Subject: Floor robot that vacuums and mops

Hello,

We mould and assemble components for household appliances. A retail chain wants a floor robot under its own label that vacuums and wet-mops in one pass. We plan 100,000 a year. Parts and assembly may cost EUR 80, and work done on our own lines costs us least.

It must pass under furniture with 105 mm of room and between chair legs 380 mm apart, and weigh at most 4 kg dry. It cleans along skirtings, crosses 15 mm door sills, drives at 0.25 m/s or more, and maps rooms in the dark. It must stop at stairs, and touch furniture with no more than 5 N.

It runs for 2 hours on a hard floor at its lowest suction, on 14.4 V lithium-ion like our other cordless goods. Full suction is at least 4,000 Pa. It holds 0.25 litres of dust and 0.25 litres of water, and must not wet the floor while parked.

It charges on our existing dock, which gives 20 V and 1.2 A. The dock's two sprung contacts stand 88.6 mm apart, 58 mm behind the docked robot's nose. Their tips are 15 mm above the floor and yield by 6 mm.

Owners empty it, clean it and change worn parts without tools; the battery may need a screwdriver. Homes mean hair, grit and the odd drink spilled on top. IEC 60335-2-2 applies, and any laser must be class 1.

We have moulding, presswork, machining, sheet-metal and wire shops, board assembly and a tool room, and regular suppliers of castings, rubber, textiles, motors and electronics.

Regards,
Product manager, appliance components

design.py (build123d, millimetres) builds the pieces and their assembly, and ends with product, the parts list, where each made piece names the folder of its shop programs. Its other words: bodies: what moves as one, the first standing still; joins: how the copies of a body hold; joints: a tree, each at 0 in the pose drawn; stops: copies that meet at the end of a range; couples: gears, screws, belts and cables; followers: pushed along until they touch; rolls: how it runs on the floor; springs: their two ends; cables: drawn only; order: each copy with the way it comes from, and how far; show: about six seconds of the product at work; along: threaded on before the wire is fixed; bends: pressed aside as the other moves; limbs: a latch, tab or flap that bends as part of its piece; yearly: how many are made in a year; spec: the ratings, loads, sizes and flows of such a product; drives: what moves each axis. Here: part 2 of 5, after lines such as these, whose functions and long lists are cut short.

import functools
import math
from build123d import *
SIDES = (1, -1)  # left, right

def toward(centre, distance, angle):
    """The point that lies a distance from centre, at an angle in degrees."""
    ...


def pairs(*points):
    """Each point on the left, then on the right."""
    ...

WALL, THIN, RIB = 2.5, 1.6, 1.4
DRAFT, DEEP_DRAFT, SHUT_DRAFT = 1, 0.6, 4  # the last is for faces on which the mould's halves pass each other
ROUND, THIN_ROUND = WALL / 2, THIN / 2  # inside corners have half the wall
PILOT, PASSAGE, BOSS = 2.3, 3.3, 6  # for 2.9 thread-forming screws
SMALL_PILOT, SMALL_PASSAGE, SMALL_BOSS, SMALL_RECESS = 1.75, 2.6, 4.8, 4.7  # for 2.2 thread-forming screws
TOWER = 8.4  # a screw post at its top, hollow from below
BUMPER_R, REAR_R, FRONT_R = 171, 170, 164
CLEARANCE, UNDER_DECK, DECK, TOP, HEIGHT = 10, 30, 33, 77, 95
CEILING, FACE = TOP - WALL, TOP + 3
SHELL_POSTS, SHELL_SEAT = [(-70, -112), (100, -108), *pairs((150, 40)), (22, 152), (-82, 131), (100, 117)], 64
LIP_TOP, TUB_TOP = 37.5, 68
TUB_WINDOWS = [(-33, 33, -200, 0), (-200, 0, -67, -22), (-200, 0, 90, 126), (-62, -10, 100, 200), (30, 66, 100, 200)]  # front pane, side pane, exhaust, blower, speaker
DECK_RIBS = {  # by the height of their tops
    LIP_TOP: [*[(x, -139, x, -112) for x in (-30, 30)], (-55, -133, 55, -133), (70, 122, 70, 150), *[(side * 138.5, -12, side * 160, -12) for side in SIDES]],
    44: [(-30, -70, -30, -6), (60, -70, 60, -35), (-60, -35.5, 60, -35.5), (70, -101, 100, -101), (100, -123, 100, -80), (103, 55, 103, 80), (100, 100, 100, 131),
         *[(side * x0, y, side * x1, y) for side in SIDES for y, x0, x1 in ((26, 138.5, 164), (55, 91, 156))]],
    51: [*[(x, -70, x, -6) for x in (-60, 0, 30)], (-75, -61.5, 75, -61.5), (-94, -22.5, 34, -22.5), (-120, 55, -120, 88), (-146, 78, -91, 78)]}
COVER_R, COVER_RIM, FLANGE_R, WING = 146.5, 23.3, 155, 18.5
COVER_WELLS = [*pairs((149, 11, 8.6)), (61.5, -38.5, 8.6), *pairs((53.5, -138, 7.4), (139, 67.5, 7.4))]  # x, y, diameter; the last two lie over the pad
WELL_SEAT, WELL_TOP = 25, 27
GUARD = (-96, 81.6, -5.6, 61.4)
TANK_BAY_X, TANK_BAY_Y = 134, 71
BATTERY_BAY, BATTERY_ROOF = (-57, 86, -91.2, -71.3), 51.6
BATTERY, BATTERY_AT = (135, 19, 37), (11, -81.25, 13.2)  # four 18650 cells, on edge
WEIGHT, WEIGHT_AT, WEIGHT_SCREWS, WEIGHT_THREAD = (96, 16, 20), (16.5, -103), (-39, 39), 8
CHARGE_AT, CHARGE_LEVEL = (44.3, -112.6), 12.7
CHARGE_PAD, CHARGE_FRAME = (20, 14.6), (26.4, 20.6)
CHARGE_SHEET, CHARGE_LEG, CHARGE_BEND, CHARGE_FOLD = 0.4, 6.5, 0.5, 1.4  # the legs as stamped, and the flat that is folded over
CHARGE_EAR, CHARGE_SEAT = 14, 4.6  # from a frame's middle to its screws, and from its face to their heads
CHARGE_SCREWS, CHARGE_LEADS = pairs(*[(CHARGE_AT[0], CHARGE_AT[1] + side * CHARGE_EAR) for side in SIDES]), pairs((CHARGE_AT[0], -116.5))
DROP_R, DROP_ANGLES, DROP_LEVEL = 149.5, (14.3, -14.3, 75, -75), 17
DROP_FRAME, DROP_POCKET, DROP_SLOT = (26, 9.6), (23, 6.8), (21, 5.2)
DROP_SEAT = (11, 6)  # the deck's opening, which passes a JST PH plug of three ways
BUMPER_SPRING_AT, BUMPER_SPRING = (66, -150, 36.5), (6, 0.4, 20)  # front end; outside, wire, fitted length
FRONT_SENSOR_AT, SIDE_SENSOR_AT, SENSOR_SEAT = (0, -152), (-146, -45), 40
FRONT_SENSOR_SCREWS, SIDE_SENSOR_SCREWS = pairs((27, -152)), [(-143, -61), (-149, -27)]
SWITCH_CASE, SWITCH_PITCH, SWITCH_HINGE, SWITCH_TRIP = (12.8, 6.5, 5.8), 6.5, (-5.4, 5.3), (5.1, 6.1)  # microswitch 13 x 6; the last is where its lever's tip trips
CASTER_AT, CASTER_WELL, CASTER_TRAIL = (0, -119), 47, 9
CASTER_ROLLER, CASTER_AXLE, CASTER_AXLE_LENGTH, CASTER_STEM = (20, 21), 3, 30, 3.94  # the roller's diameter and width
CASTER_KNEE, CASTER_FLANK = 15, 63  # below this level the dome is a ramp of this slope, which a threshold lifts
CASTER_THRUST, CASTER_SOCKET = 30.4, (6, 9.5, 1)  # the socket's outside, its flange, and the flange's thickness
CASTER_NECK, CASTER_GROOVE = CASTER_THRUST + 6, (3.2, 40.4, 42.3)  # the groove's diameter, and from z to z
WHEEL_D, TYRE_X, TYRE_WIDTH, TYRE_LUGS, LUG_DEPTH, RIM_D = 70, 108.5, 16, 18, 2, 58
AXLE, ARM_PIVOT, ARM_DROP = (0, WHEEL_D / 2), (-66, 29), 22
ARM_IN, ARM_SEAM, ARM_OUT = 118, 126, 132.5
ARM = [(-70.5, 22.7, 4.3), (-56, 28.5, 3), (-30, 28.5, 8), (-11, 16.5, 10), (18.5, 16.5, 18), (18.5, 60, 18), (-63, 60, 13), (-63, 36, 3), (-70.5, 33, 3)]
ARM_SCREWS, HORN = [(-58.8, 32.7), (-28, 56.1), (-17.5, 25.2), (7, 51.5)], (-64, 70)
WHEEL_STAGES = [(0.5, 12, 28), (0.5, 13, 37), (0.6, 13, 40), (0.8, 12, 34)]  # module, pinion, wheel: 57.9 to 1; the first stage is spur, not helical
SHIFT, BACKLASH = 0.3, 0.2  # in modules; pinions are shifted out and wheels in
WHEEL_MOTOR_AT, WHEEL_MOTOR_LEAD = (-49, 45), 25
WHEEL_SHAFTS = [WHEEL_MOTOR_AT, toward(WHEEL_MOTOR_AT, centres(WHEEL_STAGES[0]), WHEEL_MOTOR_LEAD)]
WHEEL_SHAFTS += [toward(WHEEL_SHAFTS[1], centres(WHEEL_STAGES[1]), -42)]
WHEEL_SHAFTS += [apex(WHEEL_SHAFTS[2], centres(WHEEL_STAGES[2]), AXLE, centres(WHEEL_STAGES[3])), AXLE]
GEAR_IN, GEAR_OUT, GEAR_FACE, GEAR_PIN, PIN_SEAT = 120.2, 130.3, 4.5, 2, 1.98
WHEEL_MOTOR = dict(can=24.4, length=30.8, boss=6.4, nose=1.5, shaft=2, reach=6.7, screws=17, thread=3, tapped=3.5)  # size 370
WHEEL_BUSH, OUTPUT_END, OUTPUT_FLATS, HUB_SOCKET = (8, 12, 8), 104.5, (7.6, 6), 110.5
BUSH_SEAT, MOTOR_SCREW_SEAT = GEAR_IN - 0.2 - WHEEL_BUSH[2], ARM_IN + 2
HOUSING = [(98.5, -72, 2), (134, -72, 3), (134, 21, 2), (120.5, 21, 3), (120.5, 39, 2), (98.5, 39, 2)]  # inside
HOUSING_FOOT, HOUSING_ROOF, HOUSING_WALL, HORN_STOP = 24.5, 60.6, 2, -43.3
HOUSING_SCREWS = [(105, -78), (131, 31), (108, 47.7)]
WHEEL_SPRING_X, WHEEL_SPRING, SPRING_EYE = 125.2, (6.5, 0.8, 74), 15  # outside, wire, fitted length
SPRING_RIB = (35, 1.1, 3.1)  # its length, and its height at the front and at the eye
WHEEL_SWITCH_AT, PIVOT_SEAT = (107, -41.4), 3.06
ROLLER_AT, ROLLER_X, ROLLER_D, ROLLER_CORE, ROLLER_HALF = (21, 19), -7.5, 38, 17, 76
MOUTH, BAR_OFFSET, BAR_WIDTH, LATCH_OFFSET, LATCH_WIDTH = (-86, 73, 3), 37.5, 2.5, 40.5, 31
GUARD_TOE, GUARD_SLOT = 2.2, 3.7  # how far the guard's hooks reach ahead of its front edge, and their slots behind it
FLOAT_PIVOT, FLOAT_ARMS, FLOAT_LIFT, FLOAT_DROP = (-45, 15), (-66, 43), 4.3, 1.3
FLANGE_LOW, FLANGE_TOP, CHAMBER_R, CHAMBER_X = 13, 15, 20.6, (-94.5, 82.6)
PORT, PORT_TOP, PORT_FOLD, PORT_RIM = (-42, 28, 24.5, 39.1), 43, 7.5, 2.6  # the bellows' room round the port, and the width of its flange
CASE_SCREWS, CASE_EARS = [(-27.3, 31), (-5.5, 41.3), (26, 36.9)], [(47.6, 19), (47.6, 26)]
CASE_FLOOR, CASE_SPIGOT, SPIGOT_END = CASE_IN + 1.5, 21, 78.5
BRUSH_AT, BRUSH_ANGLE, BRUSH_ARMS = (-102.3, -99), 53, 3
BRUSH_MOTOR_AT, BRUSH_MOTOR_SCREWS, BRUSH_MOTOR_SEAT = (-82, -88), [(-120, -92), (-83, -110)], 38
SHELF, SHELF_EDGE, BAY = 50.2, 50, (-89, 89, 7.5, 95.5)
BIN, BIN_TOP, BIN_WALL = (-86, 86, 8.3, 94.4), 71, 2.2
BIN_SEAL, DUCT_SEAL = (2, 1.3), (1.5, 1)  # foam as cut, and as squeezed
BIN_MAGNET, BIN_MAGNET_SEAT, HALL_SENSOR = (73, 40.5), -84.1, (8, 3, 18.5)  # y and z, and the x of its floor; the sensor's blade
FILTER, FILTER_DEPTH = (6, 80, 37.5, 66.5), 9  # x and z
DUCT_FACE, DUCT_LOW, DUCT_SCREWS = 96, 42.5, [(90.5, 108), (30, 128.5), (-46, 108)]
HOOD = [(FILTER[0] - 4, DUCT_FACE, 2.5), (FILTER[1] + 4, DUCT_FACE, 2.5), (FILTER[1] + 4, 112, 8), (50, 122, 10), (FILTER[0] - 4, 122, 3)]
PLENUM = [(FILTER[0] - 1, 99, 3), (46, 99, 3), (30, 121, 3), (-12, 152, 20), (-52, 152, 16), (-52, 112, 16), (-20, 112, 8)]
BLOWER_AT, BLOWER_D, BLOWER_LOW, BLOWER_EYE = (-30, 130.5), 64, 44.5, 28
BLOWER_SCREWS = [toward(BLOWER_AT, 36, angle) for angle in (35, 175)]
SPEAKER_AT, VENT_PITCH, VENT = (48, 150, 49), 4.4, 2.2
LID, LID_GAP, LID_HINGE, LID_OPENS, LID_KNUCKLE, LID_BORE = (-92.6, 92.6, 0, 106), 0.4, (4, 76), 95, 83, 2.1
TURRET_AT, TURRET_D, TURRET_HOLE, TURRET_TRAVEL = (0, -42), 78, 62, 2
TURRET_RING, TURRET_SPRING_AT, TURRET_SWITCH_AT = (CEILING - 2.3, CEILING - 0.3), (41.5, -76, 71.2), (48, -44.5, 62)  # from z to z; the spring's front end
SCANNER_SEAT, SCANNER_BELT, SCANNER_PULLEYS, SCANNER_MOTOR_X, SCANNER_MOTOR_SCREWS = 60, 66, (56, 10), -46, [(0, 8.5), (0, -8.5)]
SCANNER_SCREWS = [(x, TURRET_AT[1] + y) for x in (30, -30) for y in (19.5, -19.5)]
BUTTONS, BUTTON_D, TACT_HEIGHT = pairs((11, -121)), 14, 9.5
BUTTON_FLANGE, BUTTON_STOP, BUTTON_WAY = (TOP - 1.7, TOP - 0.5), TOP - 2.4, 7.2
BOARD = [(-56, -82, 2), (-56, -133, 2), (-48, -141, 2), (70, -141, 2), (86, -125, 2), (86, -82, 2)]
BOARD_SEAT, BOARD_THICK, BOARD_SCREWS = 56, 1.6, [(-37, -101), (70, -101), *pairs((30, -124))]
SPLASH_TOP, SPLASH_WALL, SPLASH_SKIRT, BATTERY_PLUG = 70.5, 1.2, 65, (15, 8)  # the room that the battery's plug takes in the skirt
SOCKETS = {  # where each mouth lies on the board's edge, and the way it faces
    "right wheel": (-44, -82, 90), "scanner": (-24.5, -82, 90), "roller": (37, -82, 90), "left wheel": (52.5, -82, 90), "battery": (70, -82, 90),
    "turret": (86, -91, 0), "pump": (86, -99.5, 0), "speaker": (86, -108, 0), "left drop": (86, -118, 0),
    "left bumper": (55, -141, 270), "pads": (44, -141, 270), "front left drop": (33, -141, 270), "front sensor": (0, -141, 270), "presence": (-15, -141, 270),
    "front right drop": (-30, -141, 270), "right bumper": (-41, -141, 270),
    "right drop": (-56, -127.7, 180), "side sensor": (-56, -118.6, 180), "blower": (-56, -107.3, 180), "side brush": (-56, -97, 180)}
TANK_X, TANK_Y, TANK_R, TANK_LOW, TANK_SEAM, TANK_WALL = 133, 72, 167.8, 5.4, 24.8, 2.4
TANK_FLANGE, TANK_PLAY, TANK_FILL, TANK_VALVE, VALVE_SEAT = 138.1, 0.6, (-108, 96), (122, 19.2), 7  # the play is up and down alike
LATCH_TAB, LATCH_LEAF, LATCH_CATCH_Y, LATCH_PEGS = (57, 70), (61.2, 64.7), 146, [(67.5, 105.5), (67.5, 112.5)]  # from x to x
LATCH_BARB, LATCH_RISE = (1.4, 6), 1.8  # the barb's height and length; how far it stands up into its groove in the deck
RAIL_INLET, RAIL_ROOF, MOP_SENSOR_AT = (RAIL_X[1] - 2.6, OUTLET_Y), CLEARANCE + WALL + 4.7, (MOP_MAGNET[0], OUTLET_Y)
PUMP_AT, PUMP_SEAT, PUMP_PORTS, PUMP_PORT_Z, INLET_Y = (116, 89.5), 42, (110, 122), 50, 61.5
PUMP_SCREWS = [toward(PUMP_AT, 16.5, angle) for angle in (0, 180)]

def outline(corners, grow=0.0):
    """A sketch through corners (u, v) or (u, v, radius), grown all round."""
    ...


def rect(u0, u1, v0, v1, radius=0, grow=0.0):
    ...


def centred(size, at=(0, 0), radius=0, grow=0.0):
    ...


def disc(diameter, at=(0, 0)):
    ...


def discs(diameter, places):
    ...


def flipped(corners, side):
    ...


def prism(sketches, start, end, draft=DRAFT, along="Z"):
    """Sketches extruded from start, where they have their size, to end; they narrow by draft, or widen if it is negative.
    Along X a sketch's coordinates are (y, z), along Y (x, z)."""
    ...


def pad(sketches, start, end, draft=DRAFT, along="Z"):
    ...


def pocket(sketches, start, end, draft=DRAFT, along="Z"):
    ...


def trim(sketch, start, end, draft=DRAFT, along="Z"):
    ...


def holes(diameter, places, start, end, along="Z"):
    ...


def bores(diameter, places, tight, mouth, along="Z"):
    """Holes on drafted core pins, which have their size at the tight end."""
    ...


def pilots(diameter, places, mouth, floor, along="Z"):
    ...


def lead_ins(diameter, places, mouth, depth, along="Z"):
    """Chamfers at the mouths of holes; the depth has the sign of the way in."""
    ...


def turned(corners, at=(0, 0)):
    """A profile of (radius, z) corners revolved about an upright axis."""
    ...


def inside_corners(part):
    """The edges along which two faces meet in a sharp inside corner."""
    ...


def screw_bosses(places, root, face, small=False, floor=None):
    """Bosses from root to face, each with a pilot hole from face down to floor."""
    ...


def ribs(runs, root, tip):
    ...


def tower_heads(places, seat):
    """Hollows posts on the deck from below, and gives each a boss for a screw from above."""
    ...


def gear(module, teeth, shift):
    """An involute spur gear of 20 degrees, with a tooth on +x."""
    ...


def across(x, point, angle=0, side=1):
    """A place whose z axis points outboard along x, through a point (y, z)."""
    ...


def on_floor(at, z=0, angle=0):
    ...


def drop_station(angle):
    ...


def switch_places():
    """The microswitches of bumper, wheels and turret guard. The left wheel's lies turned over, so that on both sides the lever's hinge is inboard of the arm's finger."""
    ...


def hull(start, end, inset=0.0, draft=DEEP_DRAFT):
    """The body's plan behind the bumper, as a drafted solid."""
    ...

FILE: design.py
def make_button():
    low, high = BUTTON_FLANGE
    radius, stem = BUTTON_D / 2, BOARD_SEAT + BOARD_THICK + TACT_HEIGHT
    with BuildPart() as button:
        with BuildSketch(Plane.XZ):
            add(outline([(0, FACE + 0.4), (radius - 0.08, FACE + 0.4, 0.8), (radius, high), (radius + 1.2, high), (radius + 1.2, low), (radius - 1.4, low), (radius - 1.5, FACE - 1.2), (0, FACE - 1.2)]))
        revolve(axis=Axis.Z)
        pocket(rect(radius + 0.4, 20, -10, 10), low, high, 0)  # a flat keeps the gate's stub off the cup
        pad([centred((5.6, RIB)), centred((RIB, 5.6))], FACE - 1, stem, DEEP_DRAFT)  # stands on the stem of a 6 x 6 x 9.5 tactile switch
    return button.part


# The chassis and what it carries; none of it shows but the rim

def switch_pegs(place):
    add([place * peg for peg in prism(discs(1.9, pairs((SWITCH_PITCH / 2, 0))), -0.5, 4.5, 0)])


def shelf_ends():
    return prism(rect(-96, 96, -20, 70), UNDER_DECK, 60, 3)


def roller_motor_way():
    return prism(rect(36.5, 100, -33, 3, 3), UNDER_DECK - 1, 60, -3)


def duct_rim(margin):
    """The band that the air duct's wall stands on."""
    plan = lambda grow: (outline(HOOD, grow) + outline(PLENUM, grow)).clean()
    return plan(margin) - plan(-THIN - margin)


def make_chassis():
    with BuildPart() as chassis:
        # deck, and the rim that shows round the bottom cover
        add(hull(DECK, WING))
        add(hull(UNDER_DECK, WING - 1, WALL, -DEEP_DRAFT), mode=Mode.SUBTRACT)
        fillet(inside_corners(chassis.part), ROUND)
        pocket([rect(-TANK_BAY_X - 4.5, TANK_BAY_X + 4.5, 60, 200), rect(-FLANGE_R - 2.5, FLANGE_R + 2.5, -20, 20)], UNDER_DECK, WING - 1, -DRAFT)
        pad(disc(2 * FRONT_R), DECK, UNDER_DECK, 0)
        # the shelf over the roller, and the bin's bay
        hump = [(-7, UNDER_DECK + 0.5), (-5.5, 44, 4), (1, SHELF, 4), (SHELF_EDGE + 0.6, SHELF, 4), (SHELF_EDGE + 6, UNDER_DECK + 0.5)]
        with BuildPart():
            pad(outline(hump), -100, 100, 0, "X")
            add(shelf_ends(), mode=Mode.INTERSECT)
        fillet(chassis.edges(Select.NEW).filter_by(Axis.X), 2)
        with BuildPart():
            pad(rect(*BAY, 3, WALL), CEILING - 0.2, DECK - 1, -0.5)
            pocket(rect(*BAY, 3), DECK - 1, CEILING, -0.5)
        fillet(chassis.edges(Select.NEW), ROUND)
        guides = [rect(side * (BIN[1] - 0.15), side * (BAY[1] + 1), y - 1, y + 1) for side in SIDES for y in (18, 68, 87)] + [rect(x - 1, x + 1, BIN[3] - 0.15, BAY[3] + 1) for x in (-72, -10)]
        pad(guides + [rect(x - 1, x + 1, BAY[2] - 1, BIN[2] + 0.15) for x in (-72, 72)], DECK - 1, BIN_TOP - 0.5, DEEP_DRAFT)  # ribs that guide the bin
        pocket(rect(-100, 100, -5, LID_HINGE[0] + 5.2), BIN_TOP - 0.4, 80)
        pocket(rect(FILTER[0] - 5.5, FILTER[1] + 5.5, BAY[3] - 2, BAY[3] + 5), DECK, 80, -DRAFT)  # the duct's place
        # the battery's bay, the speaker's wall, and the posts of top shell, board and scanner
        with BuildPart() as bay:
            pad(rect(*BATTERY_BAY, 2, WALL), DECK - 1, BATTERY_ROOF + 2, DEEP_DRAFT)
            pad(rect(*BATTERY_BAY, 2, WALL), DECK - 1, COVER_RIM + 0.2, DEEP_DRAFT)
            fillet(bay.faces().sort_by(Axis.Z)[-1].edges(), WALL)
        fillet(chassis.edges(Select.NEW), ROUND)
        pocket(rect(*BATTERY_BAY, 2, 0.1), COVER_RIM, BATTERY_ROOF, DEEP_DRAFT)
        fillet(inside_corners(chassis.part).filter_by_position(Axis.Z, BATTERY_ROOF - 0.1, BATTERY_ROOF + 0.1), ROUND)
        x, y, z = SPEAKER_AT
        pad(rect(x - 16, x + 16, y, y + WALL), DECK - 0.5, z + 10, 0.5)
        fillet(chassis.edges(Select.NEW), ROUND)
        pocket(outline([(x - 12.6, z + 12), (x - 11.8, z - 12, 11), (x + 11.8, z - 12, 11), (x + 12.6, z + 12)]), y - 1, y + 3, 0, "Y")
        pad(discs(10, SHELL_POSTS), SHELL_SEAT, DECK - 1, -DEEP_DRAFT)
        fillet(chassis.edges(Select.NEW), THIN_ROUND)
        for places, seat in ((BOARD_SCREWS, BOARD_SEAT), (SCANNER_SCREWS, SCANNER_SEAT)):
            pad(discs(TOWER, places), seat - 9, DECK - 1, -DRAFT)
            fillet(chassis.edges(Select.NEW), THIN_ROUND)
        # the tub's wall, which centres the top shell and is open to the bumper's fingers, and the deck's ribs
        with BuildPart():
            for radius, y0, y1 in ((REAR_R - WALL - 0.4, 14, 200), (FRONT_R - WALL - 0.4, -200, -6)):
                inner = radius - 2.8
                with BuildPart():
                    add(turned([(inner - 1.5, DECK - 0.5), (radius + 1.5, DECK - 0.5), (radius + 1.5, DECK), (radius, DECK, ROUND), (radius - 0.6, TUB_TOP), (inner + 0.6, TUB_TOP), (inner, DECK, ROUND), (inner - 1.5, DECK)]))
                    trim(rect(-200, 200, y0, y1), DECK - 0.5, TOP)
            pocket([rect(*window) for window in TUB_WINDOWS], LIP_TOP, TOP, -DRAFT)
            pocket([rect(side * 55, side * 99, -200, 0) for side in SIDES], UNDER_DECK, TOP, -DRAFT)
        for top, runs in DECK_RIBS.items():
            ribs(runs, DECK - 0.5, top)
        pocket(outline([(-6.9, UNDER_DECK - 1), *hump[1:-1], (SHELF_EDGE + 6.4, UNDER_DECK - 1)], -WALL) + rect(-4.6, SHELF_EDGE + 3.6, 25, UNDER_DECK + 1.5), -97, 97, 0, "X")
        pocket(rect(*PORT, 4, PORT_FOLD), SHELF - 3, SHELF + 1, 0)
        # in the battery's bay
        pad(centred((2, 8), (BATTERY_AT[0] + BATTERY[0] / 2 + 1.3, BATTERY_BAY[2] + 3)), BATTERY_ROOF + 0.5, UNDER_DECK, DEEP_DRAFT)  # keeps the pack off its lead
        pocket(rect(74.5, 85.3, -84, -71.8, 2), BATTERY_ROOF - 1.5, BATTERY_ROOF + 2, 0)  # passes a JST VH plug of three ways
        # openings for wheel modules, motors, the caster's neck, sensors, plugs and water
        ways = [outline(flipped(HOUSING, side), HOUSING_WALL + 0.4) + rect(side * 77, side * 100, -63.5, -30, 3) for side in SIDES]
        pocket(ways, UNDER_DECK - 1, DECK + 1, 0)
        add(roller_motor_way(), mode=Mode.SUBTRACT)
        pocket([disc(16, CASTER_AT), disc(8, BRUSH_AT), *discs(9, CHARGE_LEADS), *[drop_station(angle) * centred(DROP_SEAT) for angle in DROP_ANGLES], centred(HALL_SENSOR, MOP_SENSOR_AT, grow=0.1),
                disc(VALVE_SEAT, RAIL_INLET), disc(5, (PUMP_PORTS[1], INLET_Y)), *discs(PASSAGE, DUCT_SCREWS + [(WEIGHT_AT[0] + x, WEIGHT_AT[1]) for x in WEIGHT_SCREWS])], UNDER_DECK, DECK, 0)
        holes(VALVE_SEAT + 2.6, [RAIL_INLET], UNDER_DECK, DECK - TANK_WALL)
        pocket(duct_rim(1.2), DECK - DUCT_SEAL[1], DECK, 0)  # groove of the duct's gasket
        # grooves and catches of the tank's latches
        pocket([rect(side * (LATCH_LEAF[0] - 2.2), side * (LATCH_LEAF[1] + 1.8), LATCH_CATCH_Y - LATCH_BARB[1] - 2, 200) for side in SIDES], UNDER_DECK, UNDER_DECK + LATCH_RISE, 0)
        pad([rect(side * (LATCH_LEAF[0] - 3.2), side * (LATCH_LEAF[0] - 0.2), LATCH_CATCH_Y, LATCH_CATCH_Y + 4) for side in SIDES], UNDER_DECK + LATCH_RISE, TANK_SEAM + TANK_WALL + TANK_PLAY, DEEP_DRAFT)
        # the posts are hollow; the top shell's screws go in from below
        pocket(discs(6.6, SHELL_POSTS), SHELL_SEAT - WALL, UNDER_DECK - 1, -DEEP_DRAFT)
        holes(PASSAGE, SHELL_POSTS, SHELL_SEAT - WALL, SHELL_SEAT)
        tower_heads(BOARD_SCREWS, BOARD_SEAT)
        tower_heads(SCANNER_SCREWS, SCANNER_SEAT)
        # bosses above the deck
        screw_bosses(FRONT_SENSOR_SCREWS + SIDE_SENSOR_SCREWS, DECK - 0.5, SENSOR_SEAT, small=True, floor=DECK)
        screw_bosses(BRUSH_MOTOR_SCREWS, DECK - 0.5, BRUSH_MOTOR_SEAT, small=True, floor=DECK - 1)
        screw_bosses(BLOWER_SCREWS, DECK - 0.5, BLOWER_LOW, floor=DECK)
        screw_bosses(PUMP_SCREWS, DECK - 0.5, PUMP_SEAT, small=True, floor=DECK)
        # bosses for screws from below
        for places, face, cap in ((COVER_WELLS, WELL_TOP, 37), (pairs(*HOUSING_SCREWS), HOUSING_FOOT + WALL, 36.5)):
            pad(discs(BOSS + 0.2, places), DECK - 0.5, cap)
            screw_bosses(places, DECK - 1, face, floor=cap - THIN)
        screw_bosses(CHARGE_SCREWS, UNDER_DECK + 0.5, CHARGE_LEVEL + CHARGE_SEAT + THIN, small=True, floor=UNDER_DECK - 1)
        # saddles and upper stops of the roller housing
        saddles = [centred((2.2, 7.6), (x + side * 6.6, FLOAT_PIVOT[0])) for x in FLOAT_ARMS for side in SIDES]
        pad(saddles, FLOAT_PIVOT[1] + 0.3, UNDER_DECK + 0.5, -DEEP_DRAFT)
        holes(4.24, [FLOAT_PIVOT], FLOAT_ARMS[0] - 9, FLOAT_ARMS[1] + 9, "X")
        pad([centred((THIN, 6), (side * x, ARM_PIVOT[0])) for side in SIDES for x in (HOUSING[0][0] - 3.3, HOUSING[1][0] + 3.3)], ARM_PIVOT[1] - 2.5, UNDER_DECK + 0.5, -DEEP_DRAFT)  # they shut the arms' pivot pins in
        stop_y = 59
        pad([rect(x - 4, x + 4, stop_y - 1.6, stop_y) for x in (-80, 66)], FLANGE_TOP + (stop_y - FLOAT_PIVOT[0]) * math.tan(math.radians(FLOAT_LIFT)), UNDER_DECK + 0.5, -DEEP_DRAFT)
        # pockets of the bumper's springs, the post of the turret's switch, pegs of the switches
        x, y, z = BUMPER_SPRING_AT
        end = y + BUMPER_SPRING[2]
        pad([rect(side * (x - 5), side * (x + 5), end - 5, end + THIN) for side in SIDES], DECK - 0.5, z + 4)
        pocket([rect(side * (x - 3.4), side * (x + 3.4), end - 9, end) for side in SIDES], DECK, z + 5, -DEEP_DRAFT)
        x, y, z = TURRET_SWITCH_AT
        pad([centred((SWITCH_PITCH, RIB), (x, y)), *[centred((2.4, 6), (x + side * SWITCH_PITCH / 2, y - 1.5)) for side in SIDES]], z, DECK - 0.5, -0.5)
        for k in (0, 1, 4):
            switch_pegs(switch_places()[k])
    return chassis.part


def make_weight():  # balances the full tank
    with BuildPart() as weight:
        Box(*WEIGHT, align=(Align.CENTER, Align.CENTER, Align.MIN))
        holes(3, [(x, 0) for x in WEIGHT_SCREWS], 0, WEIGHT_THREAD)  # M3
        holes(2.5, [(x, 0) for x in WEIGHT_SCREWS], 0, WEIGHT_THREAD + 3)
    return weight.part


def make_battery():
    length, thick, high = BATTERY
    with BuildPart() as pack:
        pad(rect(-thick / 2, thick / 2, 0, high, thick / 2 - 0.5), -length / 2, length / 2, 0, "X")
        fillet(pack.faces().filter_by(Axis.X).edges(), 1.5)
        pad(rect(length / 2 - 2, length / 2 + 7, -2.4, 9.4), 6, 15, 0)  # JST VH socket, which comes to hand as the pack is drawn
    return pack.part


def make_battery_foam():
    with BuildPart() as foam:
        with BuildSketch():
            RectangleRounded(110, 14, 2)
        extrude(amount=2)
    return foam.part


def make_charging_pad(folded=True):
    """A plate with two legs, which are folded over behind its frame."""
    wide, long = CHARGE_PAD
    outer, high = CHARGE_BEND + CHARGE_SHEET, WALL + THIN + 2 * CHARGE_SHEET if folded else 2 * CHARGE_LEG
    gap = long / 2 - outer - CHARGE_FOLD
    with BuildPart() as contact:
        with BuildSketch():
            Rectangle(wide, long - 2 * outer)
        extrude(amount=CHARGE_SHEET)
        hoop = rect(-long / 2, long / 2, 0, high, outer) - rect(-long / 2, long / 2, 0, high, outer, -CHARGE_SHEET)
        pad(hoop - (rect(-gap, gap, 1, high + 1) if folded else rect(-long, long, CHARGE_LEG, high + 1)), -wide / 2 + 1, wide / 2 - 1, 0, "X")
    return contact.part


def make_charging_frame():
    wide, long = CHARGE_PAD
    with BuildPart() as carrier:
        pad(centred(CHARGE_FRAME, radius=1.5), CHARGE_SEAT, 0, DEEP_DRAFT)
        pad(centred((6.4, 2 * CHARGE_EAR + 6), radius=2.8), CHARGE_SEAT, CHARGE_SEAT + THIN, 0)  # ears for the chassis's bosses
        holes(SMALL_PASSAGE, [(0, side * CHARGE_EAR) for side in SIDES], CHARGE_SEAT, CHARGE_SEAT + THIN)
        pocket(centred(CHARGE_FRAME, radius=2.5, grow=-1.8), WALL + THIN, CHARGE_SEAT + THIN, 0)
        pocket(centred((wide - 4, long - 5), radius=1), WALL, WALL + 2, 0)
        pocket([centred((wide - 1.7, 1.05), (0, side * (long / 2 - 0.4))) for side in SIDES], 0, WALL + 2, 0)
    return carrier.part


def make_drop_window():
    with BuildPart() as window:
        pad(centred((DROP_POCKET[0] - 1, DROP_POCKET[1]), radius=1.6, grow=-0.1), 1.5, 2.7, 0)  # its ends leave room for the gate's vestige
        pad([rect(side * 0.8, side * (DROP_SLOT[0] / 2 - 0.15), -DROP_SLOT[1] / 2 + 0.15, DROP_SLOT[1] / 2 - 0.15, 2.3) for side in SIDES], 1.5, 0.5, 25)  # a lens for each diode
        pad(centred((1.2, DROP_SLOT[1] - 0.3)), 1.5, 0.1, 0)
    return window.part

def make_drop_sensor():  # two barbed legs snap through the deck
    top, edge = UNDER_DECK - DROP_LEVEL, DROP_SEAT[0] / 2
    over = DECK - DROP_LEVEL + 0.05
    leg = [(edge - 1.2, top - 4.5), (edge - 0.1, top - 4.5), (edge - 0.1, over), (edge + 0.5, over), (edge - 0.5, over + 2.4), (edge - 1.2, over + 2.4)]
    with BuildPart() as sensor:
        pad(centred(DROP_POCKET, radius=1.6, grow=-0.5), 3, top, 0)
        pocket([rect(side * (edge - 2.2), side * (edge + 0.8), -4, 4) for side in SIDES], top - 4, top, 0)
        pad(centred((DROP_SEAT[0] - 4.4, DROP_SEAT[1] - 0.2)), top, over, 0)
        pad([outline(flipped(leg, side)) for side in SIDES], -1.5, 1.5, 0, "Y")
        holes(4, pairs((5, 0)), 3, 5)
    return sensor.part


def make_hall_sensor():
    wide, thick, long = HALL_SENSOR
    with BuildPart() as sensor:
        pad(outline([(-wide / 2, -long, 2), (wide / 2, -long, 2), (wide / 2, 0), (wide / 2 + 1.5, 0), (wide / 2 + 1.5, 2), (-wide / 2 - 1.5, 2), (-wide / 2 - 1.5, 0), (-wide / 2, 0)]), -thick / 2, thick / 2, 0, "Y")
    return sensor.part


def make_obstacle_sensor(width, ears, eyes):
    with BuildPart() as sensor:
        with BuildSketch(Plane.XY.offset(-2)):
            RectangleRounded(width, 10, 2)
        extrude(amount=16)
        pad([outline([(x * 0.6, y - 3), (x + math.copysign(3, x), y - 3, 2.5), (x + math.copysign(3, x), y + 3, 2.5), (x * 0.6, y + 3)]) for x, y in ears], 0, THIN, 0)
        holes(SMALL_PASSAGE, ears, 0, THIN)
        holes(6, [(x, 7) for x in eyes], -5, -3, "Y")
    return sensor.part


def make_front_sensor():
    return make_obstacle_sensor(44, [(x - FRONT_SENSOR_AT[0], y - FRONT_SENSOR_AT[1]) for x, y in FRONT_SENSOR_SCREWS], (-16, -6, 6, 16))


def make_side_sensor():
    return make_obstacle_sensor(22, [(SIDE_SENSOR_AT[1] - y, x - SIDE_SENSOR_AT[0]) for x, y in SIDE_SENSOR_SCREWS], (-5, 5))


def make_switch_case():
    long, high, thick = SWITCH_CASE
    with BuildPart() as case:
        pad(rect(-long / 2, long / 2, -1.5, high - 1.5, 0.4), 0, thick, 0)
        holes(2, pairs((SWITCH_PITCH / 2, 0)), 0, thick)
        holes(1.3, [SWITCH_HINGE], thick / 2 - 1.7, thick / 2 + 1.7)
        with Locations(*[(x, -3.2, thick / 2) for x in (-5.08, 0, 5.08)]):
            Box(0.5, 3.5, 1.2)  # terminals
    return case.part


def make_switch_lever():
    with BuildPart() as lever:
        Cylinder(0.6, 3.2)
        with Locations((5.4, 0, 0)):
            Box(10.8, 0.3, 3.2)
    return lever.part


def make_coil(outside, wire, length):
    with BuildPart() as spring:
        with BuildSketch():
            Circle(outside / 2)
            Circle(outside / 2 - wire, mode=Mode.SUBTRACT)
        extrude(amount=length)
    return spring.part


def make_bumper_spring():
    return make_coil(*BUMPER_SPRING)


def make_main_board():
    with BuildPart() as board:
        with BuildSketch():
            add(outline(BOARD))
            with Locations(*BOARD_SCREWS):
                Circle(1.6, mode=Mode.SUBTRACT)
        extrude(amount=BOARD_THICK)
    return board.part


def plug_notch():
    return prism(centred(BATTERY_PLUG, SOCKETS["battery"][:2]), SPLASH_SKIRT, SPLASH_TOP - SPLASH_WALL, 5)


def make_splash_cover():
    low, wall = BOARD_SEAT + BOARD_THICK, SPLASH_WALL
    with BuildPart() as cover:
        pad(outline(BOARD, 1.5), SPLASH_SKIRT, SPLASH_TOP, 2)
        pocket(outline(BOARD, 1.5 - wall), SPLASH_SKIRT, SPLASH_TOP - wall, 2)
        add(plug_notch(), mode=Mode.SUBTRACT)
        pad(discs(8.6, BOARD_SCREWS), low, SPLASH_TOP - 0.5, -DRAFT)
        pad(discs(9.2, BOARD_SCREWS), SPLASH_TOP - 0.3, SPLASH_TOP + 0.8, 0)  # collars keep water out of the screws' wells and the buttons' holes
        pad(discs(BUTTON_WAY + 2 * wall, BUTTONS), SPLASH_TOP - 0.3, BUTTON_STOP - THIN - 0.4, 0)
        pocket(discs(6.3, BOARD_SCREWS), low + wall, SPLASH_TOP + 1, -DRAFT)
        holes(PASSAGE, BOARD_SCREWS, low, low + wall)
        holes(BUTTON_WAY, BUTTONS, SPLASH_TOP - wall, BUTTON_STOP)
    return cover.part


def make_tact_switch():
    with BuildPart() as switch:
        Box(6, 6, 3.5, align=(Align.CENTER, Align.CENTER, Align.MIN))
        holes(3.7, [(0, 0)], 2.2, 3.5)
        pad([centred((9, 0.7), (0, y)) for y in (-2.25, 2.25)], 0, 0.3, 0)
    return switch.part


def make_tact_plunger():
    with BuildPart() as plunger:
        pad(disc(3.5), 2.45, TACT_HEIGHT, 0)
        chamfer(plunger.faces().sort_by(Axis.Z)[-1].edges(), 0.2)
    return plunger.part


def make_speaker():
    with BuildPart() as speaker:
        with BuildSketch(Plane.XZ):
            add(outline([(0, -1.2), (5, -2), (11.5, -0.6), (12, 0), (14, 0), (14, -1.1), (11.4, -3.1), (6.75, -3.1), (6.75, -5, 0.5), (0, -5)]))
        revolve(axis=Axis.Z)
    return speaker.part


# The laser scanner, a bought unit

def make_scanner_base():
    x = SCANNER_MOTOR_X
    lugs = [(a - TURRET_AT[0], b - TURRET_AT[1]) for a, b in SCANNER_SCREWS]
    with BuildPart() as base:
        with BuildSketch():
            Circle(32)
            add([outline([(0, -26), (x - 14, -12, 12), (x - 14, 12, 12), (0, 26)]), *discs(11, lugs)])
            with Locations(*lugs):
                Circle(PASSAGE / 2, mode=Mode.SUBTRACT)
        extrude(amount=2.5)
        pad(disc(30), 2.5, 10, 0)  # carries the thin ball bearing and the power coil
        pad(centred((40, 30), radius=3), 0, -5, 0)  # its board and socket
        pocket([disc(12, (x, 0)), *discs(2.2, [(x, y) for _, y in SCANNER_MOTOR_SCREWS])], 0, 2.5, 0)
    return base.part


def make_scanner_head():
    belt, pulley = SCANNER_BELT - SCANNER_SEAT, SCANNER_PULLEYS[0] / 2
    with BuildPart() as head:
        with BuildSketch(Plane.XZ):
            add(outline([(0, 10.1), (15.05, 10.1), (15.05, 3.2), (pulley + 0.6, 3.2), (pulley + 0.6, belt - 0.9), (pulley - 0.75, belt - 0.8), (pulley - 0.75, belt + 0.8), (pulley + 0.6, belt + 0.9), (pulley + 0.6, 9), (30, 9), (29.6, 29, 1.5), (0, 29)]))
        revolve(axis=Axis.Z)
        holes(7, [(-11, 24.5)], -32, -22, "Y")  # laser
        holes(8, [(10, 24.5)], -32, -22, "Y")  # receiver
    return head.part


def make_scanner_motor():
    with BuildPart() as motor:
        pad(disc(24.4), 0, -12.3, 0)
        pad(disc(6), 0, 1.2, 0)
        holes(2.04, [(0, 0)], -3, 1.2)
        holes(2, SCANNER_MOTOR_SCREWS, -3, 0)
        pad([centred((0.4, 2.4), (side * 8, 0)) for side in SIDES], -12.3, -14.8, 0)
    return motor.part


def make_scanner_pulley():
    belt, pulley = SCANNER_BELT - SCANNER_SEAT, SCANNER_PULLEYS[1] / 2
    with BuildPart() as pulley_on_shaft:
        with BuildSketch(Plane.XZ):
            add(outline([(0, -2.9), (1, -2.9), (1, 3.5), (pulley + 0.8, 3.5), (pulley + 0.8, belt - 0.9), (pulley - 0.75, belt - 0.8), (pulley - 0.75, belt + 0.8), (pulley + 0.8, belt + 0.9), (pulley + 0.8, 8), (0, 8)]))
        revolve(axis=Axis.Z)
    return pulley_on_shaft.part


def make_scanner_belt():
    big, small = (d / 2 for d in SCANNER_PULLEYS)
    angle = 90 + math.degrees(math.asin((big - small) / -SCANNER_MOTOR_X))
    motor = (SCANNER_MOTOR_X, 0)
    with BuildPart() as belt:
        with BuildLine() as middle:
            run = Line(toward((0, 0), big, angle), toward(motor, small, angle))
            ThreePointArc(toward(motor, small, angle), toward(motor, small, 180), toward(motor, small, -angle))
            Line(toward(motor, small, -angle), toward((0, 0), big, -angle))
            ThreePointArc(toward((0, 0), big, -angle), (big, 0), toward((0, 0), big, angle))
        with BuildSketch(Plane(run @ 0, z_dir=run % 0)):
            Circle(0.75)
        sweep(path=middle.wire())
    return belt.part


# Drive wheels. Gears, hub and motor are built along z, which points outboard

def make_can_motor(size, tail):
    can, length = size["can"], size["length"]
    with BuildPart() as motor:
        pad(disc(can), 0, 4 - length, 0)
        fillet(motor.faces().sort_by(Axis.Z)[-1].edges(), 0.8)
        pad(disc(can - 0.8), 4 - length, -length, 0)  # end cap
        pad(disc(size["boss"]), 0, size["nose"], 0)
        pad([centred((0.5, 2.4), (side * can * 0.36, 0)) for side in SIDES], -length, -length - tail, 0)  # terminals
        holes(size["thread"], pairs((size["screws"] / 2, 0)), 0, -size["tapped"])
        holes(size["shaft"] + 0.04, [(0, 0)], size["nose"], -length)
    return motor.part


def make_wheel_motor():
    with BuildPart() as motor:
        add(make_can_motor(WHEEL_MOTOR, 1.5))
        pad(disc(22) - disc(5), -WHEEL_MOTOR["length"] - 1.5, -WHEEL_MOTOR["length"] - 2.7, 0)  # encoder board with two Hall sensors and a socket
        pad([centred((3, 2), toward((0, 0), 8.8, 45)), centred((3, 2), toward((0, 0), 8.8, 135)), centred((11, 2.6), (0, -8))], -WHEEL_MOTOR["length"] - 2.7, -WHEEL_MOTOR["length"] - 6.5, 0)
    return motor.part


def make_wheel_rotor():
    tail = -WHEEL_MOTOR["length"]
    with BuildPart() as rotor:
        pad(disc(WHEEL_MOTOR["shaft"]), tail - 4, WHEEL_MOTOR["reach"], 0)
        pad(disc(12), tail - 3.6, tail - 6.4, 0)  # the encoder's magnet disc
    return rotor.part


def make_pinion(stage, face, bore):
    with BuildPart() as pinion:
        with BuildSketch():
            add(gear(stage[0], stage[1], SHIFT))
            Circle(bore / 2, mode=Mode.SUBTRACT)
        extrude(amount=face)
    return pinion.part


def make_cluster(driven, driving, face, length):
    """A wheel of one stage and, on it, the pinion of the next."""
    rim, hub = driven[0] * (driven[2] / 2 - 1.25 - SHIFT) - 1.4, driving[0] * (driving[1] / 2 - 1.25 + SHIFT)
    with BuildPart() as cluster:
        pad(gear(driven[0], driven[2], -SHIFT), 0, face, 0)
        pad(gear(driving[0], driving[1], SHIFT), face, length, 0)
        pocket(disc(2 * max(rim, hub + 0.9)) - disc(5), 0, face - 2.2)
        holes(GEAR_PIN + 0.12, [(0, 0)], 0, length)
    return cluster.part


def make_wheel_pinion():
    return make_pinion(WHEEL_STAGES[0], GEAR_FACE + 0.2, WHEEL_MOTOR["shaft"] - 0.04)


def make_first_gear():
    return make_cluster(*WHEEL_STAGES[0:2], GEAR_FACE, GEAR_OUT - GEAR_IN)


def make_second_gear():
    return make_cluster(*WHEEL_STAGES[1:3], GEAR_FACE, GEAR_OUT - GEAR_IN)


def make_third_gear():
    return make_cluster(*WHEEL_STAGES[2:4], GEAR_FACE, GEAR_OUT - GEAR_IN)


def flats(diameter, width):
    return disc(diameter) & centred((width, diameter + 1))


def make_output_gear():
    module, _, teeth = WHEEL_STAGES[3]
    face, journal = GEAR_OUT - 5, WHEEL_BUSH[0] - 0.06
    with BuildPart() as output:
        pad(gear(module, teeth, -SHIFT), face, GEAR_OUT, 0)
        pocket(disc(module * teeth - 6) - disc(8.6), GEAR_OUT, face + 2.2)
        pad(disc(9.4), face, GEAR_IN, DEEP_DRAFT)  # shoulder that runs against the bush
        pad(disc(journal), GEAR_IN, HUB_SOCKET, DEEP_DRAFT)
        pad(flats(*OUTPUT_FLATS), HUB_SOCKET, OUTPUT_END, DEEP_DRAFT)
        pocket(disc(4.12), GEAR_OUT, ARM_IN - 3, DEEP_DRAFT)
        pilots(PILOT, [(0, 0)], OUTPUT_END, ARM_IN - 3)
    return output.part


def make_bush(bore, outside, length):
    with BuildPart() as bush:
        with BuildSketch():
            Circle(outside / 2)
            Circle(bore / 2, mode=Mode.SUBTRACT)
        extrude(amount=length)
        chamfer(bush.edges().filter_by(GeomType.CIRCLE), 0.3)
    return bush.part


def make_wheel_bush():
    return make_bush(*WHEEL_BUSH)


def arm_plan(grow=0.0):
    return outline(ARM, grow)


def arm_room(grow):
    return outline([(-61, 30.5, 2), (-29, 30.5, 9), (-10.4, 18.5, 8), (16.5, 18.5, 16), (16.5, 58, 16), (-61, 58, 11)], grow)


def arm_ear(grow=0.0):
    y, z = HORN
    return outline([(-62.5, 48), (y - 4.4, z + 3.8, 3.7), (y + 3, z + 3.8, 3.7), (-51, 57)], grow)


def motor_sleeve():
    """It keeps dust from the wheel motor; its foot ends at the arm's edge."""
    bore, outside, long = WHEEL_MOTOR["can"] / 2 + 0.05, WHEEL_MOTOR["can"] / 2 + THIN, ARM_IN - HOUSING[0][0] - 0.8
    section = [(bore - 1, 0), (bore - 1, -0.5), (outside + 1, -0.5), (outside + 1, 0), (outside, 0, THIN_ROUND), (outside - 0.35, long), (bore + 0.35, long), (bore, 0, THIN_ROUND)]
    with BuildPart() as sleeve:
        add(across(-ARM_IN, WHEEL_MOTOR_AT, 0, -1) * turned(section))
        with BuildPart(mode=Mode.SUBTRACT):
            pad(disc(2 * outside + 4, WHEEL_MOTOR_AT), ARM_IN + 1, ARM_IN - 1, 0, "X")
            pocket(arm_plan(), ARM_SEAM, ARM_IN - 2, DRAFT, "X")
    return sleeve.part


def make_arm_shell(outer):
    """One half of the left gear case, which is also the swing arm."""
    face, way = (ARM_OUT, -1) if outer else (ARM_IN, 1)
    floor, pins = face + way * THIN, WHEEL_SHAFTS[1:4]
    with BuildPart() as shell:
        pad([arm_plan(), rect(-12, -5.5, 15.4, 19, 0.5)], ARM_SEAM, face, DRAFT, "X")  # with the rib across its belly
        pad(arm_ear(), face, floor + way * 0.4, 0, "X")
        with BuildPart(mode=Mode.SUBTRACT) as room:
            pad(arm_room(0), ARM_SEAM, floor, DRAFT, "X")
            if not outer:
                pocket(discs(SMALL_BOSS, ARM_SCREWS), ARM_SEAM, face, -DEEP_DRAFT, "X")  # bosses of the screws
            fillet(room.faces().sort_by(Axis.X)[-1 if outer else 0].edges(), THIN_ROUND)
        pocket(disc(2.4, (-63.6, 33.7)), ARM_SEAM, floor, DRAFT, "X")  # cores out the nose
        pad(discs(4.6, pins), face + way * 0.5, (GEAR_OUT + 0.15) if outer else (GEAR_IN - 0.15), 0, "X")
        if outer:
            pocket(arm_room(1), ARM_SEAM, ARM_SEAM + 1.3, 0, "X")  # takes the other half's lip
            pad(discs(7, ARM_SCREWS), ARM_SEAM + 2, floor + 0.5, -DRAFT, "X")
            pad(discs(SMALL_BOSS, ARM_SCREWS), ARM_SEAM, ARM_SEAM + 2.2, -DRAFT, "X")
            add(across(0, AXLE) * turned([(0, floor + 0.5), (1.95, floor + 0.5), (1.95, ARM_SEAM + 1), (1.45, ARM_SEAM + 0.4), (0, ARM_SEAM + 0.4)]))  # the output gear's outer journal
            pad(disc(7.6, AXLE), floor + 0.5, GEAR_OUT + 0.15, 0, "X")
            pad(disc(7, ARM_PIVOT), face - 0.5, HOUSING[1][0] - 0.3, 0, "X")
            pocket(discs(SMALL_RECESS - 0.2, ARM_SCREWS), face - 2.6, face, -DRAFT, "X")
            bores(SMALL_PASSAGE - 0.1, ARM_SCREWS, ARM_SEAM, face, "X")
            holes(3.6, [HORN], floor - 1, face, "X")
        else:
            pad(arm_room(0.92) - arm_room(0), ARM_SEAM - 0.5, ARM_SEAM + 1.1, 0, "X")  # dust lip
            pocket(discs(7.4, ARM_SCREWS), ARM_SEAM, ARM_SEAM + 2, 0, "X")
            pad(disc(WHEEL_BUSH[1] + 3.6, AXLE), face + 0.5, BUSH_SEAT - 0.9, DRAFT, "X")
            fillet(shell.edges(Select.NEW), THIN_ROUND)
            pad(discs(6, motor_screws(WHEEL_MOTOR, WHEEL_MOTOR_AT, WHEEL_MOTOR_LEAD)), floor - 0.5, MOTOR_SCREW_SEAT, 0, "X")
            pad(disc(7.6, ARM_PIVOT), face + 0.5, HOUSING[0][0] + 0.3, DRAFT, "X")
            add(motor_sleeve())
            pad(disc(3.4, HORN), ARM_OUT - 0.1, floor, -DEEP_DRAFT, "X")  # the spring's peg
            pad(disc(3.5, HORN), WHEEL_SWITCH_AT[0] - 4, face + 0.5, -DEEP_DRAFT, "X")  # the finger that presses the drop switch
            pilots(SMALL_PILOT, ARM_SCREWS, ARM_SEAM, face + 1.2, "X")
            bores(WHEEL_BUSH[1] + 0.6, [AXLE], BUSH_SEAT, floor + 1, "X")
            pad(discs(1.8, [toward(AXLE, WHEEL_BUSH[1] / 2 + 0.65, 60 * k) for k in range(6)]), BUSH_SEAT - 0.3, floor, DEEP_DRAFT, "X")  # crush ribs
            holes(WHEEL_BUSH[1] - 0.08, [AXLE], BUSH_SEAT, floor + 1, "X")  # their crests grip an 8 x 12 sintered bush, which lip and output gear shut in
            holes(WHEEL_BUSH[0] + 1.4, [AXLE], BUSH_SEAT, 100, "X")
            bores(3.15, [ARM_PIVOT], face - 10, 90, "X")
            holes(WHEEL_MOTOR["boss"] + 0.1, [WHEEL_MOTOR_AT], face, floor, "X")  # face of a 370 motor
            holes(3.3, motor_screws(WHEEL_MOTOR, WHEEL_MOTOR_AT, WHEEL_MOTOR_LEAD), face, MOTOR_SCREW_SEAT, "X")
        pad(discs(4.6, pins if outer else pins[1:]), face + way * 0.5, face - way * (0.5 if outer else 0.8), 0, "X")  # caps over the pins' ends; the motor closes the first seat
        holes(GEAR_PIN + 0.1 if outer else PIN_SEAT, pins, face - 0.25 if outer else face, face + way * 2.5, "X")  # the pins are a light press in the inner half, and the outer half carries their other ends
        lead_ins(GEAR_PIN + 0.1 if outer else PIN_SEAT, pins, (GEAR_OUT + 0.15) if outer else (GEAR_IN - 0.15), 0.4 if outer else -0.3, "X")
        bores(3.15, [ARM_PIVOT], ARM_SEAM if outer else face - 10, 140, "X")
    return shell.part


@functools.cache
def make_left_inner_shell():
    return make_arm_shell(False)


@functools.cache
def make_left_outer_shell():
    return make_arm_shell(True)


def mirrored(left):
    with BuildPart() as right:
        add(mirror(left, about=Plane.YZ, mode=Mode.PRIVATE))
    return right.part


def make_right_inner_shell():
    return mirrored(make_left_inner_shell())


def make_right_outer_shell():
    return mirrored(make_left_outer_shell())


def rim_profile():
    half = TYRE_WIDTH / 2
    return [(RIM_D / 2 - 0.2, TYRE_X + half), (RIM_D / 2, TYRE_X), (RIM_D / 2 - 0.2, TYRE_X - half)]


def make_wheel_hub():
    inner, web, bore = TYRE_X - TYRE_WIDTH / 2, OUTPUT_END - 1.8, RIM_D / 2 - WALL
    with BuildPart() as hub:
        with BuildSketch(Plane.XZ):
            add(outline([(PASSAGE / 2, web), (bore - 0.1, web, 0.9), (bore, inner), *rim_profile()[::-1], (bore, TYRE_X + TYRE_WIDTH / 2), (bore - 0.25, OUTPUT_END, 0.9), (6.1, OUTPUT_END, 0.9), (6, HUB_SOCKET), (PASSAGE / 2, HUB_SOCKET)]))
        revolve(axis=Axis.Z)
        pad([Rot(0, 0, 60 * k + 30) * rect(5.5, bore + 0.3, -0.6, 0.6) for k in range(6)], OUTPUT_END - 0.5, HUB_SOCKET - 1.5, DEEP_DRAFT)
        fillet(inside_corners(hub.part).filter_by_position(Axis.Z, web, OUTPUT_END + 0.1), 0.6)
        pocket(flats(*[size + 0.1 for size in OUTPUT_FLATS]), HUB_SOCKET, OUTPUT_END, DEEP_DRAFT)
    return hub.part


def make_tyre():
    radius, step = WHEEL_D / 2, 360 / TYRE_LUGS
    with BuildPart() as tyre:
        for row, way in enumerate(SIDES):  # two rows of blocks, half a pitch apart
            corners = [toward((0, 0), r, step * (k + row / 2 + share) - 90) for k in range(TYRE_LUGS) for r, share in ((radius - LUG_DEPTH, -0.31), (radius - 0.12, -0.28), (radius, 0), (radius - 0.12, 0.28), (radius - LUG_DEPTH, 0.31))]
            edges = []
            for k in range(0, len(corners), 5):
                a, b, c, d, e = corners[k:k + 5]
                edges += [Edge.make_line(a, b), Edge.make_three_point_arc(b, c, d), Edge.make_line(d, e), Edge.make_line(e, corners[(k + 5) % len(corners)])]
            tread = Face(Wire(edges))
            pad(tread if tread.normal_at().Z > 0 else -tread, TYRE_X, TYRE_X + way * TYRE_WIDTH / 2, DEEP_DRAFT)
        add(turned([(0, TYRE_X + TYRE_WIDTH / 2), *rim_profile(), (0, TYRE_X - TYRE_WIDTH / 2)]), mode=Mode.SUBTRACT)
    return tyre.part


def motor_arch():
    y, z = WHEEL_MOTOR_AT
    return outline([(y - 13.4, HOUSING_FOOT - 2), (y - 13.2, z + 13.4, 13), (y + 18.2, z + 13.4, 17), (y + 18.6, HOUSING_FOOT - 2)])


def housing_body(grow):
    """A box over the arm, and an arch over the tyre."""
    radius = HOUSING_WALL / 2 + 0.9 * grow
    with BuildPart() as body:
        pad(outline(HOUSING, grow), HOUSING_FOOT, HOUSING_ROOF + grow, DEEP_DRAFT)
        fillet(body.faces().sort_by(Axis.Z)[-1].edges(), radius)
        with BuildPart() as arch:
            pad(disc(WHEEL_D + 3.4 + 2 * grow, AXLE), HOUSING[0][0] - 3, ARM_SEAM, 0, "X")
            trim(rect(HOUSING[0][0], HOUSING[4][0] - 2, -60, 60, 0, grow), HOUSING_FOOT, 80, DEEP_DRAFT)
            fillet(arch.edges().filter_by(GeomType.ELLIPSE), radius)
    return body.part


@functools.cache
def make_left_wheel_housing():
    inner, roof = HOUSING[0][0], HOUSING_ROOF + HOUSING_WALL
    rib_front, rib_low, rib_high = SPRING_EYE - SPRING_RIB[0], roof + SPRING_RIB[1], roof + SPRING_RIB[2]
    with BuildPart() as housing:
        add(housing_body(HOUSING_WALL))
        fillet(inside_corners(housing.part), HOUSING_WALL / 2)
        ears = [rect(101, 109, -82, -72.5, 3.9), outline([(119, 20), (135, 20), (135, 35, 4), (119, 35)]), rect(104, 112, 39.5, 51.7, 3.9)]
        pad(ears, HOUSING_FOOT, HOUSING_FOOT + WALL, 0)
        fillet(inside_corners(housing.part).filter_by_position(Axis.Z, HOUSING_FOOT + WALL - 0.1, HOUSING_FOOT + WALL + 0.1), THIN_ROUND)
        pad(rect(WHEEL_SPRING_X - 0.8, WHEEL_SPRING_X + 0.8, rib_front, SPRING_EYE), roof - 0.5, rib_high)  # a rib under the spring takes its pull
        fillet(housing.edges(Select.NEW), THIN_ROUND)
        pocket(outline([(rib_front, rib_low), (SPRING_EYE, rib_high), (rib_front, rib_high + 1)]), WHEEL_SPRING_X - 1, WHEEL_SPRING_X + 1, 0, "X")  # it slopes as the coil does when the arm has dropped
        pad(outline([(SPRING_EYE - 2.8, roof - 0.5), (SPRING_EYE - 2.4, HORN[1] + 3.4, 2.4), (SPRING_EYE + 3, HORN[1] + 3.4, 2.4), (SPRING_EYE + 6, roof - 0.5)]), WHEEL_SPRING_X - 1, WHEEL_SPRING_X + 1, 0, "X")
        add(housing_body(0), mode=Mode.SUBTRACT)
        pad(rect(ARM_IN + 2, ARM_OUT - 2, -8, -6), HOUSING_ROOF + 0.5, ARM[5][1], 0)  # the arm's upper stop
        switch_pegs(on_floor(WHEEL_SWITCH_AT, roof))
        pocket(outline([(101.5, -71), (133.4, -71), (133.4, HORN_STOP), (ARM_IN - 0.8, HORN_STOP), (ARM_IN - 0.8, -58), (101.5, -58)]), HOUSING_ROOF - HOUSING_WALL, roof + 1, 0)
        pocket(motor_arch(), inner + 0.8, 90, -DEEP_DRAFT, "X")
        holes(PASSAGE, HOUSING_SCREWS, HOUSING_FOOT, HOUSING_FOOT + WALL)
        holes(PIVOT_SEAT, [ARM_PIVOT], 90, 140, "X")
        holes(2.2, [(SPRING_EYE, HORN[1])], WHEEL_SPRING_X - 1.5, WHEEL_SPRING_X + 1.5, "X")
    return housing.part


def make_right_wheel_housing():
    return mirrored(make_left_wheel_housing())


def make_wheel_spring():
    return make_coil(*WHEEL_SPRING)


# Caster, built about its stem

def caster_windows():
    """The ways of the steel that forms the barbs of the axle's jaws."""
    half = CASTER_ROLLER[1] / 2
    return prism([rect(side * (half + 0.1), side * (half + 1.9), CASTER_TRAIL - 1.7, CASTER_TRAIL + 1.7) for side in SIDES], CASTER_ROLLER[0] / 2 - 1.1, 28, -SHUT_DRAFT)


def make_caster_fork():
    radius, (roller, width) = CASTER_WELL / 2 - 1.3, CASTER_ROLLER
    roof, (y, z), cheek = roller + 1.6, (CASTER_TRAIL, roller / 2), width / 2 + 0.3
    sole, knee = 4.5, radius - 0.2
    heel = knee - (CASTER_KNEE - sole) / math.tan(math.radians(CASTER_FLANK))
    dome = lambda inset, top: [(0, sole + inset), (heel - 0.6 * inset, sole + inset, 8 - inset), (knee - inset, CASTER_KNEE + 0.25 * inset, 3 - inset), (radius - inset, top), (0, top)]
    bay = lambda grow: rect(-cheek, cheek, y - roller / 2 - 2.4, 40, 3, grow)
    beside = lambda x0, x1, half, grow=0.0: [rect(side * x0, side * x1, y - half, y + half, 0, grow) for side in SIDES]
    seat, seat_end = CASTER_AXLE / 2 + 0.03, CASTER_AXLE_LENGTH / 2 + 0.2
    with BuildPart() as hollow:
        add(turned(dome(1.7, 27)))
        pocket(bay(THIN), roof + THIN, 0, -DEEP_DRAFT)
        pocket(beside(cheek, cheek + 2.3, 4.2, 1.3), z + 5.8, 0, -DEEP_DRAFT)
        pocket(beside(cheek, 40, seat + 1.4), z + seat + THIN, 0, -DEEP_DRAFT)
    with BuildPart() as fork:
        with BuildSketch(Plane.XZ):
            add(outline(dome(0, 26.4)))
        revolve(axis=Axis.Z)
        with BuildPart(mode=Mode.SUBTRACT):  # three grooves up its nose
            add(turned([(0, 3), (radius + 2, 3), (radius + 2, 28), (0, 28)]))
            add(turned(dome(0.4, 28)), mode=Mode.SUBTRACT)
            trim([rect(x - 0.6, x + 0.6, -30, -4) for x in (-7.5, 0, 7.5)], 28, 3, -DEEP_DRAFT)
        add(hollow.part, mode=Mode.SUBTRACT)
        pad(disc(8), roof + 0.5, CASTER_THRUST)
        pocket(bay(0), roof, 0, -DEEP_DRAFT)
        # the axle lies in two open seats, and snaps between a pair of jaws beside each
        pocket(beside(cheek - 1, cheek + 2.3, 4.2), z + 4.5, 0, -DEEP_DRAFT)
        pocket(outline([(y - seat - 0.12, 0), (y - seat, z + seat, seat - 0.03), (y + seat, z + seat, seat - 0.03), (y + seat + 0.12, 0)]), -seat_end, seat_end, 0, "X")
        pad([rect(side * (cheek + 0.1), side * (cheek + 1.3), y + way * 1.6, y + way * 3.2) for side in SIDES for way in SIDES], z + 4.7, z - 2.6, DEEP_DRAFT)
        add(caster_windows(), mode=Mode.SUBTRACT)
        barbs = [outline([(y + way * u, z + v) for u, v in ((1.8, 0.05), (1.15, -1.1), (1.15, -1.4), (1.8, -2.6), (2.2, -2.6), (2.2, 0.05))]) for way in SIDES]
        for side in SIDES:
            pad(barbs, side * (cheek + 0.2), side * (cheek + 1.2), 0, "X")
        holes(CASTER_STEM - 0.04, [(0, 0)], roof, CASTER_THRUST)
    return fork.part


def make_caster_roller():
    radius, half, bore = CASTER_ROLLER[0] / 2, CASTER_ROLLER[1] / 2, CASTER_AXLE / 2 + 0.08
    with BuildPart() as roller:
        with BuildSketch(Plane.XZ):
            with BuildLine():
                ThreePointArc((radius - 2.6, -half + 0.4), (radius, 0), (radius - 2.6, half - 0.4))
                for way in SIDES:  # cored from both ends
                    Polyline(*[(r, way * z) for r, z in ((radius - 2.6, half - 0.4), (radius - 3.8, half - 0.4), (radius - 4, 1.1), (3.5, 1.1), (3.3, half), (bore + 0.11, half), (bore, 0))])
            make_face()
        revolve(axis=Axis.Z)
    return roller.part


def make_caster_stem():
    radius, neck, (groove, low, high) = CASTER_STEM / 2, CASTER_ROLLER[0] + 1.6, CASTER_GROOVE
    with BuildPart() as stem:
        with BuildSketch(Plane.XZ):
            add(outline([(0, neck - 1.2), (3, neck - 1.2, 0.3), (3, neck), (radius, neck), (radius, low), (groove / 2, low), (groove / 2, high), (radius, high), (radius, high + 1.2), (radius - 0.6, high + 2.2), (0, high + 2.2)]))
        revolve(axis=Axis.Z)
    return stem.part


def make_caster_socket():  # the stem turns in it; its three fingers snap into the stem's groove, and let go at a pull of about 20 N
    (outside, flange, thick), (groove, low, high) = CASTER_SOCKET, CASTER_GROOVE
    bore, bead, crest, top = CASTER_STEM / 2 + 0.05, groove / 2 + 0.05, (low + high) / 2, high + 0.2
    with BuildPart() as socket:
        with BuildSketch(Plane.XZ):
            add(outline([(bore + 0.6, CASTER_THRUST), (flange / 2, CASTER_THRUST), (flange / 2, CASTER_THRUST + thick), (outside / 2, CASTER_THRUST + thick), (outside / 2, CASTER_NECK), (outside / 2 - 0.15, top - 0.4), (outside / 2 - 0.4, top),
                         (bore, top), (bore, crest + 0.65), (bead, crest + 0.3), (bead, crest - 0.2), (bore, crest - 0.8), (bore + 0.1, CASTER_THRUST + 0.5)]))
        revolve(axis=Axis.Z)
        pocket([Rot(0, 0, 120 * k) * rect(0.5, outside, -0.6, 0.6) for k in range(3)], CASTER_NECK, top, -DEEP_DRAFT)
    return socket.part


# The floating roller housing and its drive

def chamber(grow):
    y, z = ROLLER_AT
    radius = CHAMBER_R + grow
    return outline([(y - radius - 0.15, FLANGE_LOW - (grow == 0)), (y - radius + 0.15, z + radius, radius - 0.3), (y + radius - 0.15, z + radius, radius - 0.3), (y + radius + 0.15, FLANGE_LOW - (grow == 0))])


def block_section(grow=0.0, low=FLANGE_LOW + 0.5):
    y, z = ROLLER_AT
    return outline([(y - 5.5, low), (y - 5.4, z + 5.4, 5.3), (y + 5.4, z + 5.4, 5.3), (y + 5.5, low)], grow)


def latch_places():
    return [ROLLER_X + side * LATCH_OFFSET for side in SIDES]

def make_roller_housing():
    x0, x1 = CHAMBER_X
    with BuildPart() as room:
        pad(chamber(0), x0, x1, 0, "X")
        trim(rect(x0 + WALL, x1 - WALL, -10, 60), FLANGE_LOW - 1, 50, DEEP_DRAFT)
        fillet(room.edges().filter_by(GeomType.ELLIPSE), HOUSING_WALL / 2)
        pad(rect(*PORT, 4), PORT_TOP, ROLLER_AT[1] + 2, -DEEP_DRAFT)
    with BuildPart() as housing:
        with BuildSketch(Plane.YZ.offset(x0)) as section:
            add([chamber(HOUSING_WALL), rect(GUARD[2], GUARD[3] - 10, FLANGE_LOW, FLANGE_TOP)])
            fillet(section.vertices().group_by(Axis.Y)[1].sort_by(Axis.X)[1:3], HOUSING_WALL / 2)
        extrude(amount=x1 - x0)
        v, w = CASE_EARS[1]
        pad(outline([(v - 2.2, FLANGE_TOP - 0.5), (v - 2.05, w + 2.1, 2), (v + 2.05, w + 2.1, 2), (v + 2.2, FLANGE_TOP - 0.5)]), x1 - 7, x1, 0, "X")  # post for the gear case
        pad(rect(x1 - THIN - 1, x1 - 1, v - 7, v - 1.4), FLANGE_TOP - 0.5, w - 2, DEEP_DRAFT)
        trim(rect(x0, x1, -10, 60), FLANGE_LOW, 50, DEEP_DRAFT)
        pad(rect(*PORT, 4, HOUSING_WALL - 0.2), PORT_TOP, ROLLER_AT[1] + 2, -DEEP_DRAFT)
        pad([outline([(x0, GUARD[2] - 3.6, 1), (x1, GUARD[2] - 3.6, 1), (x1, GUARD[3] + 0.3, 6), (x0, GUARD[3] + 0.3, 6)]), *[rect(x - 5, x + 5, FLOAT_PIVOT[0], 0) for x in FLOAT_ARMS]], FLANGE_LOW, FLANGE_TOP, 0)
        for x in FLOAT_ARMS:
            pad(disc(4, FLOAT_PIVOT), x - 8.4, x + 8.4, 0, "X")
        add(room.part, mode=Mode.SUBTRACT)
        # slots for the guard's hooks and latches
        pocket([rect(x - 6.5, x + 6.5, GUARD[2] - 0.15, GUARD[2] + GUARD_SLOT) for x in latch_places()] + [rect(x - 12, x + 12, 51, 59.2) for x in latch_places()], FLANGE_LOW, FLANGE_TOP + 1, 0)
        pocket(block_section(0.15, FLANGE_LOW - 2), x0 + WALL + 0.8, x0 - 1, 0, "X")
        holes(CASE_SPIGOT + 0.1, [ROLLER_AT], x1 - WALL - 0.8, x1 + 1, "X")
        holes(SMALL_PILOT, CASE_EARS, x1, x1 - 5.8, "X")
    return housing.part
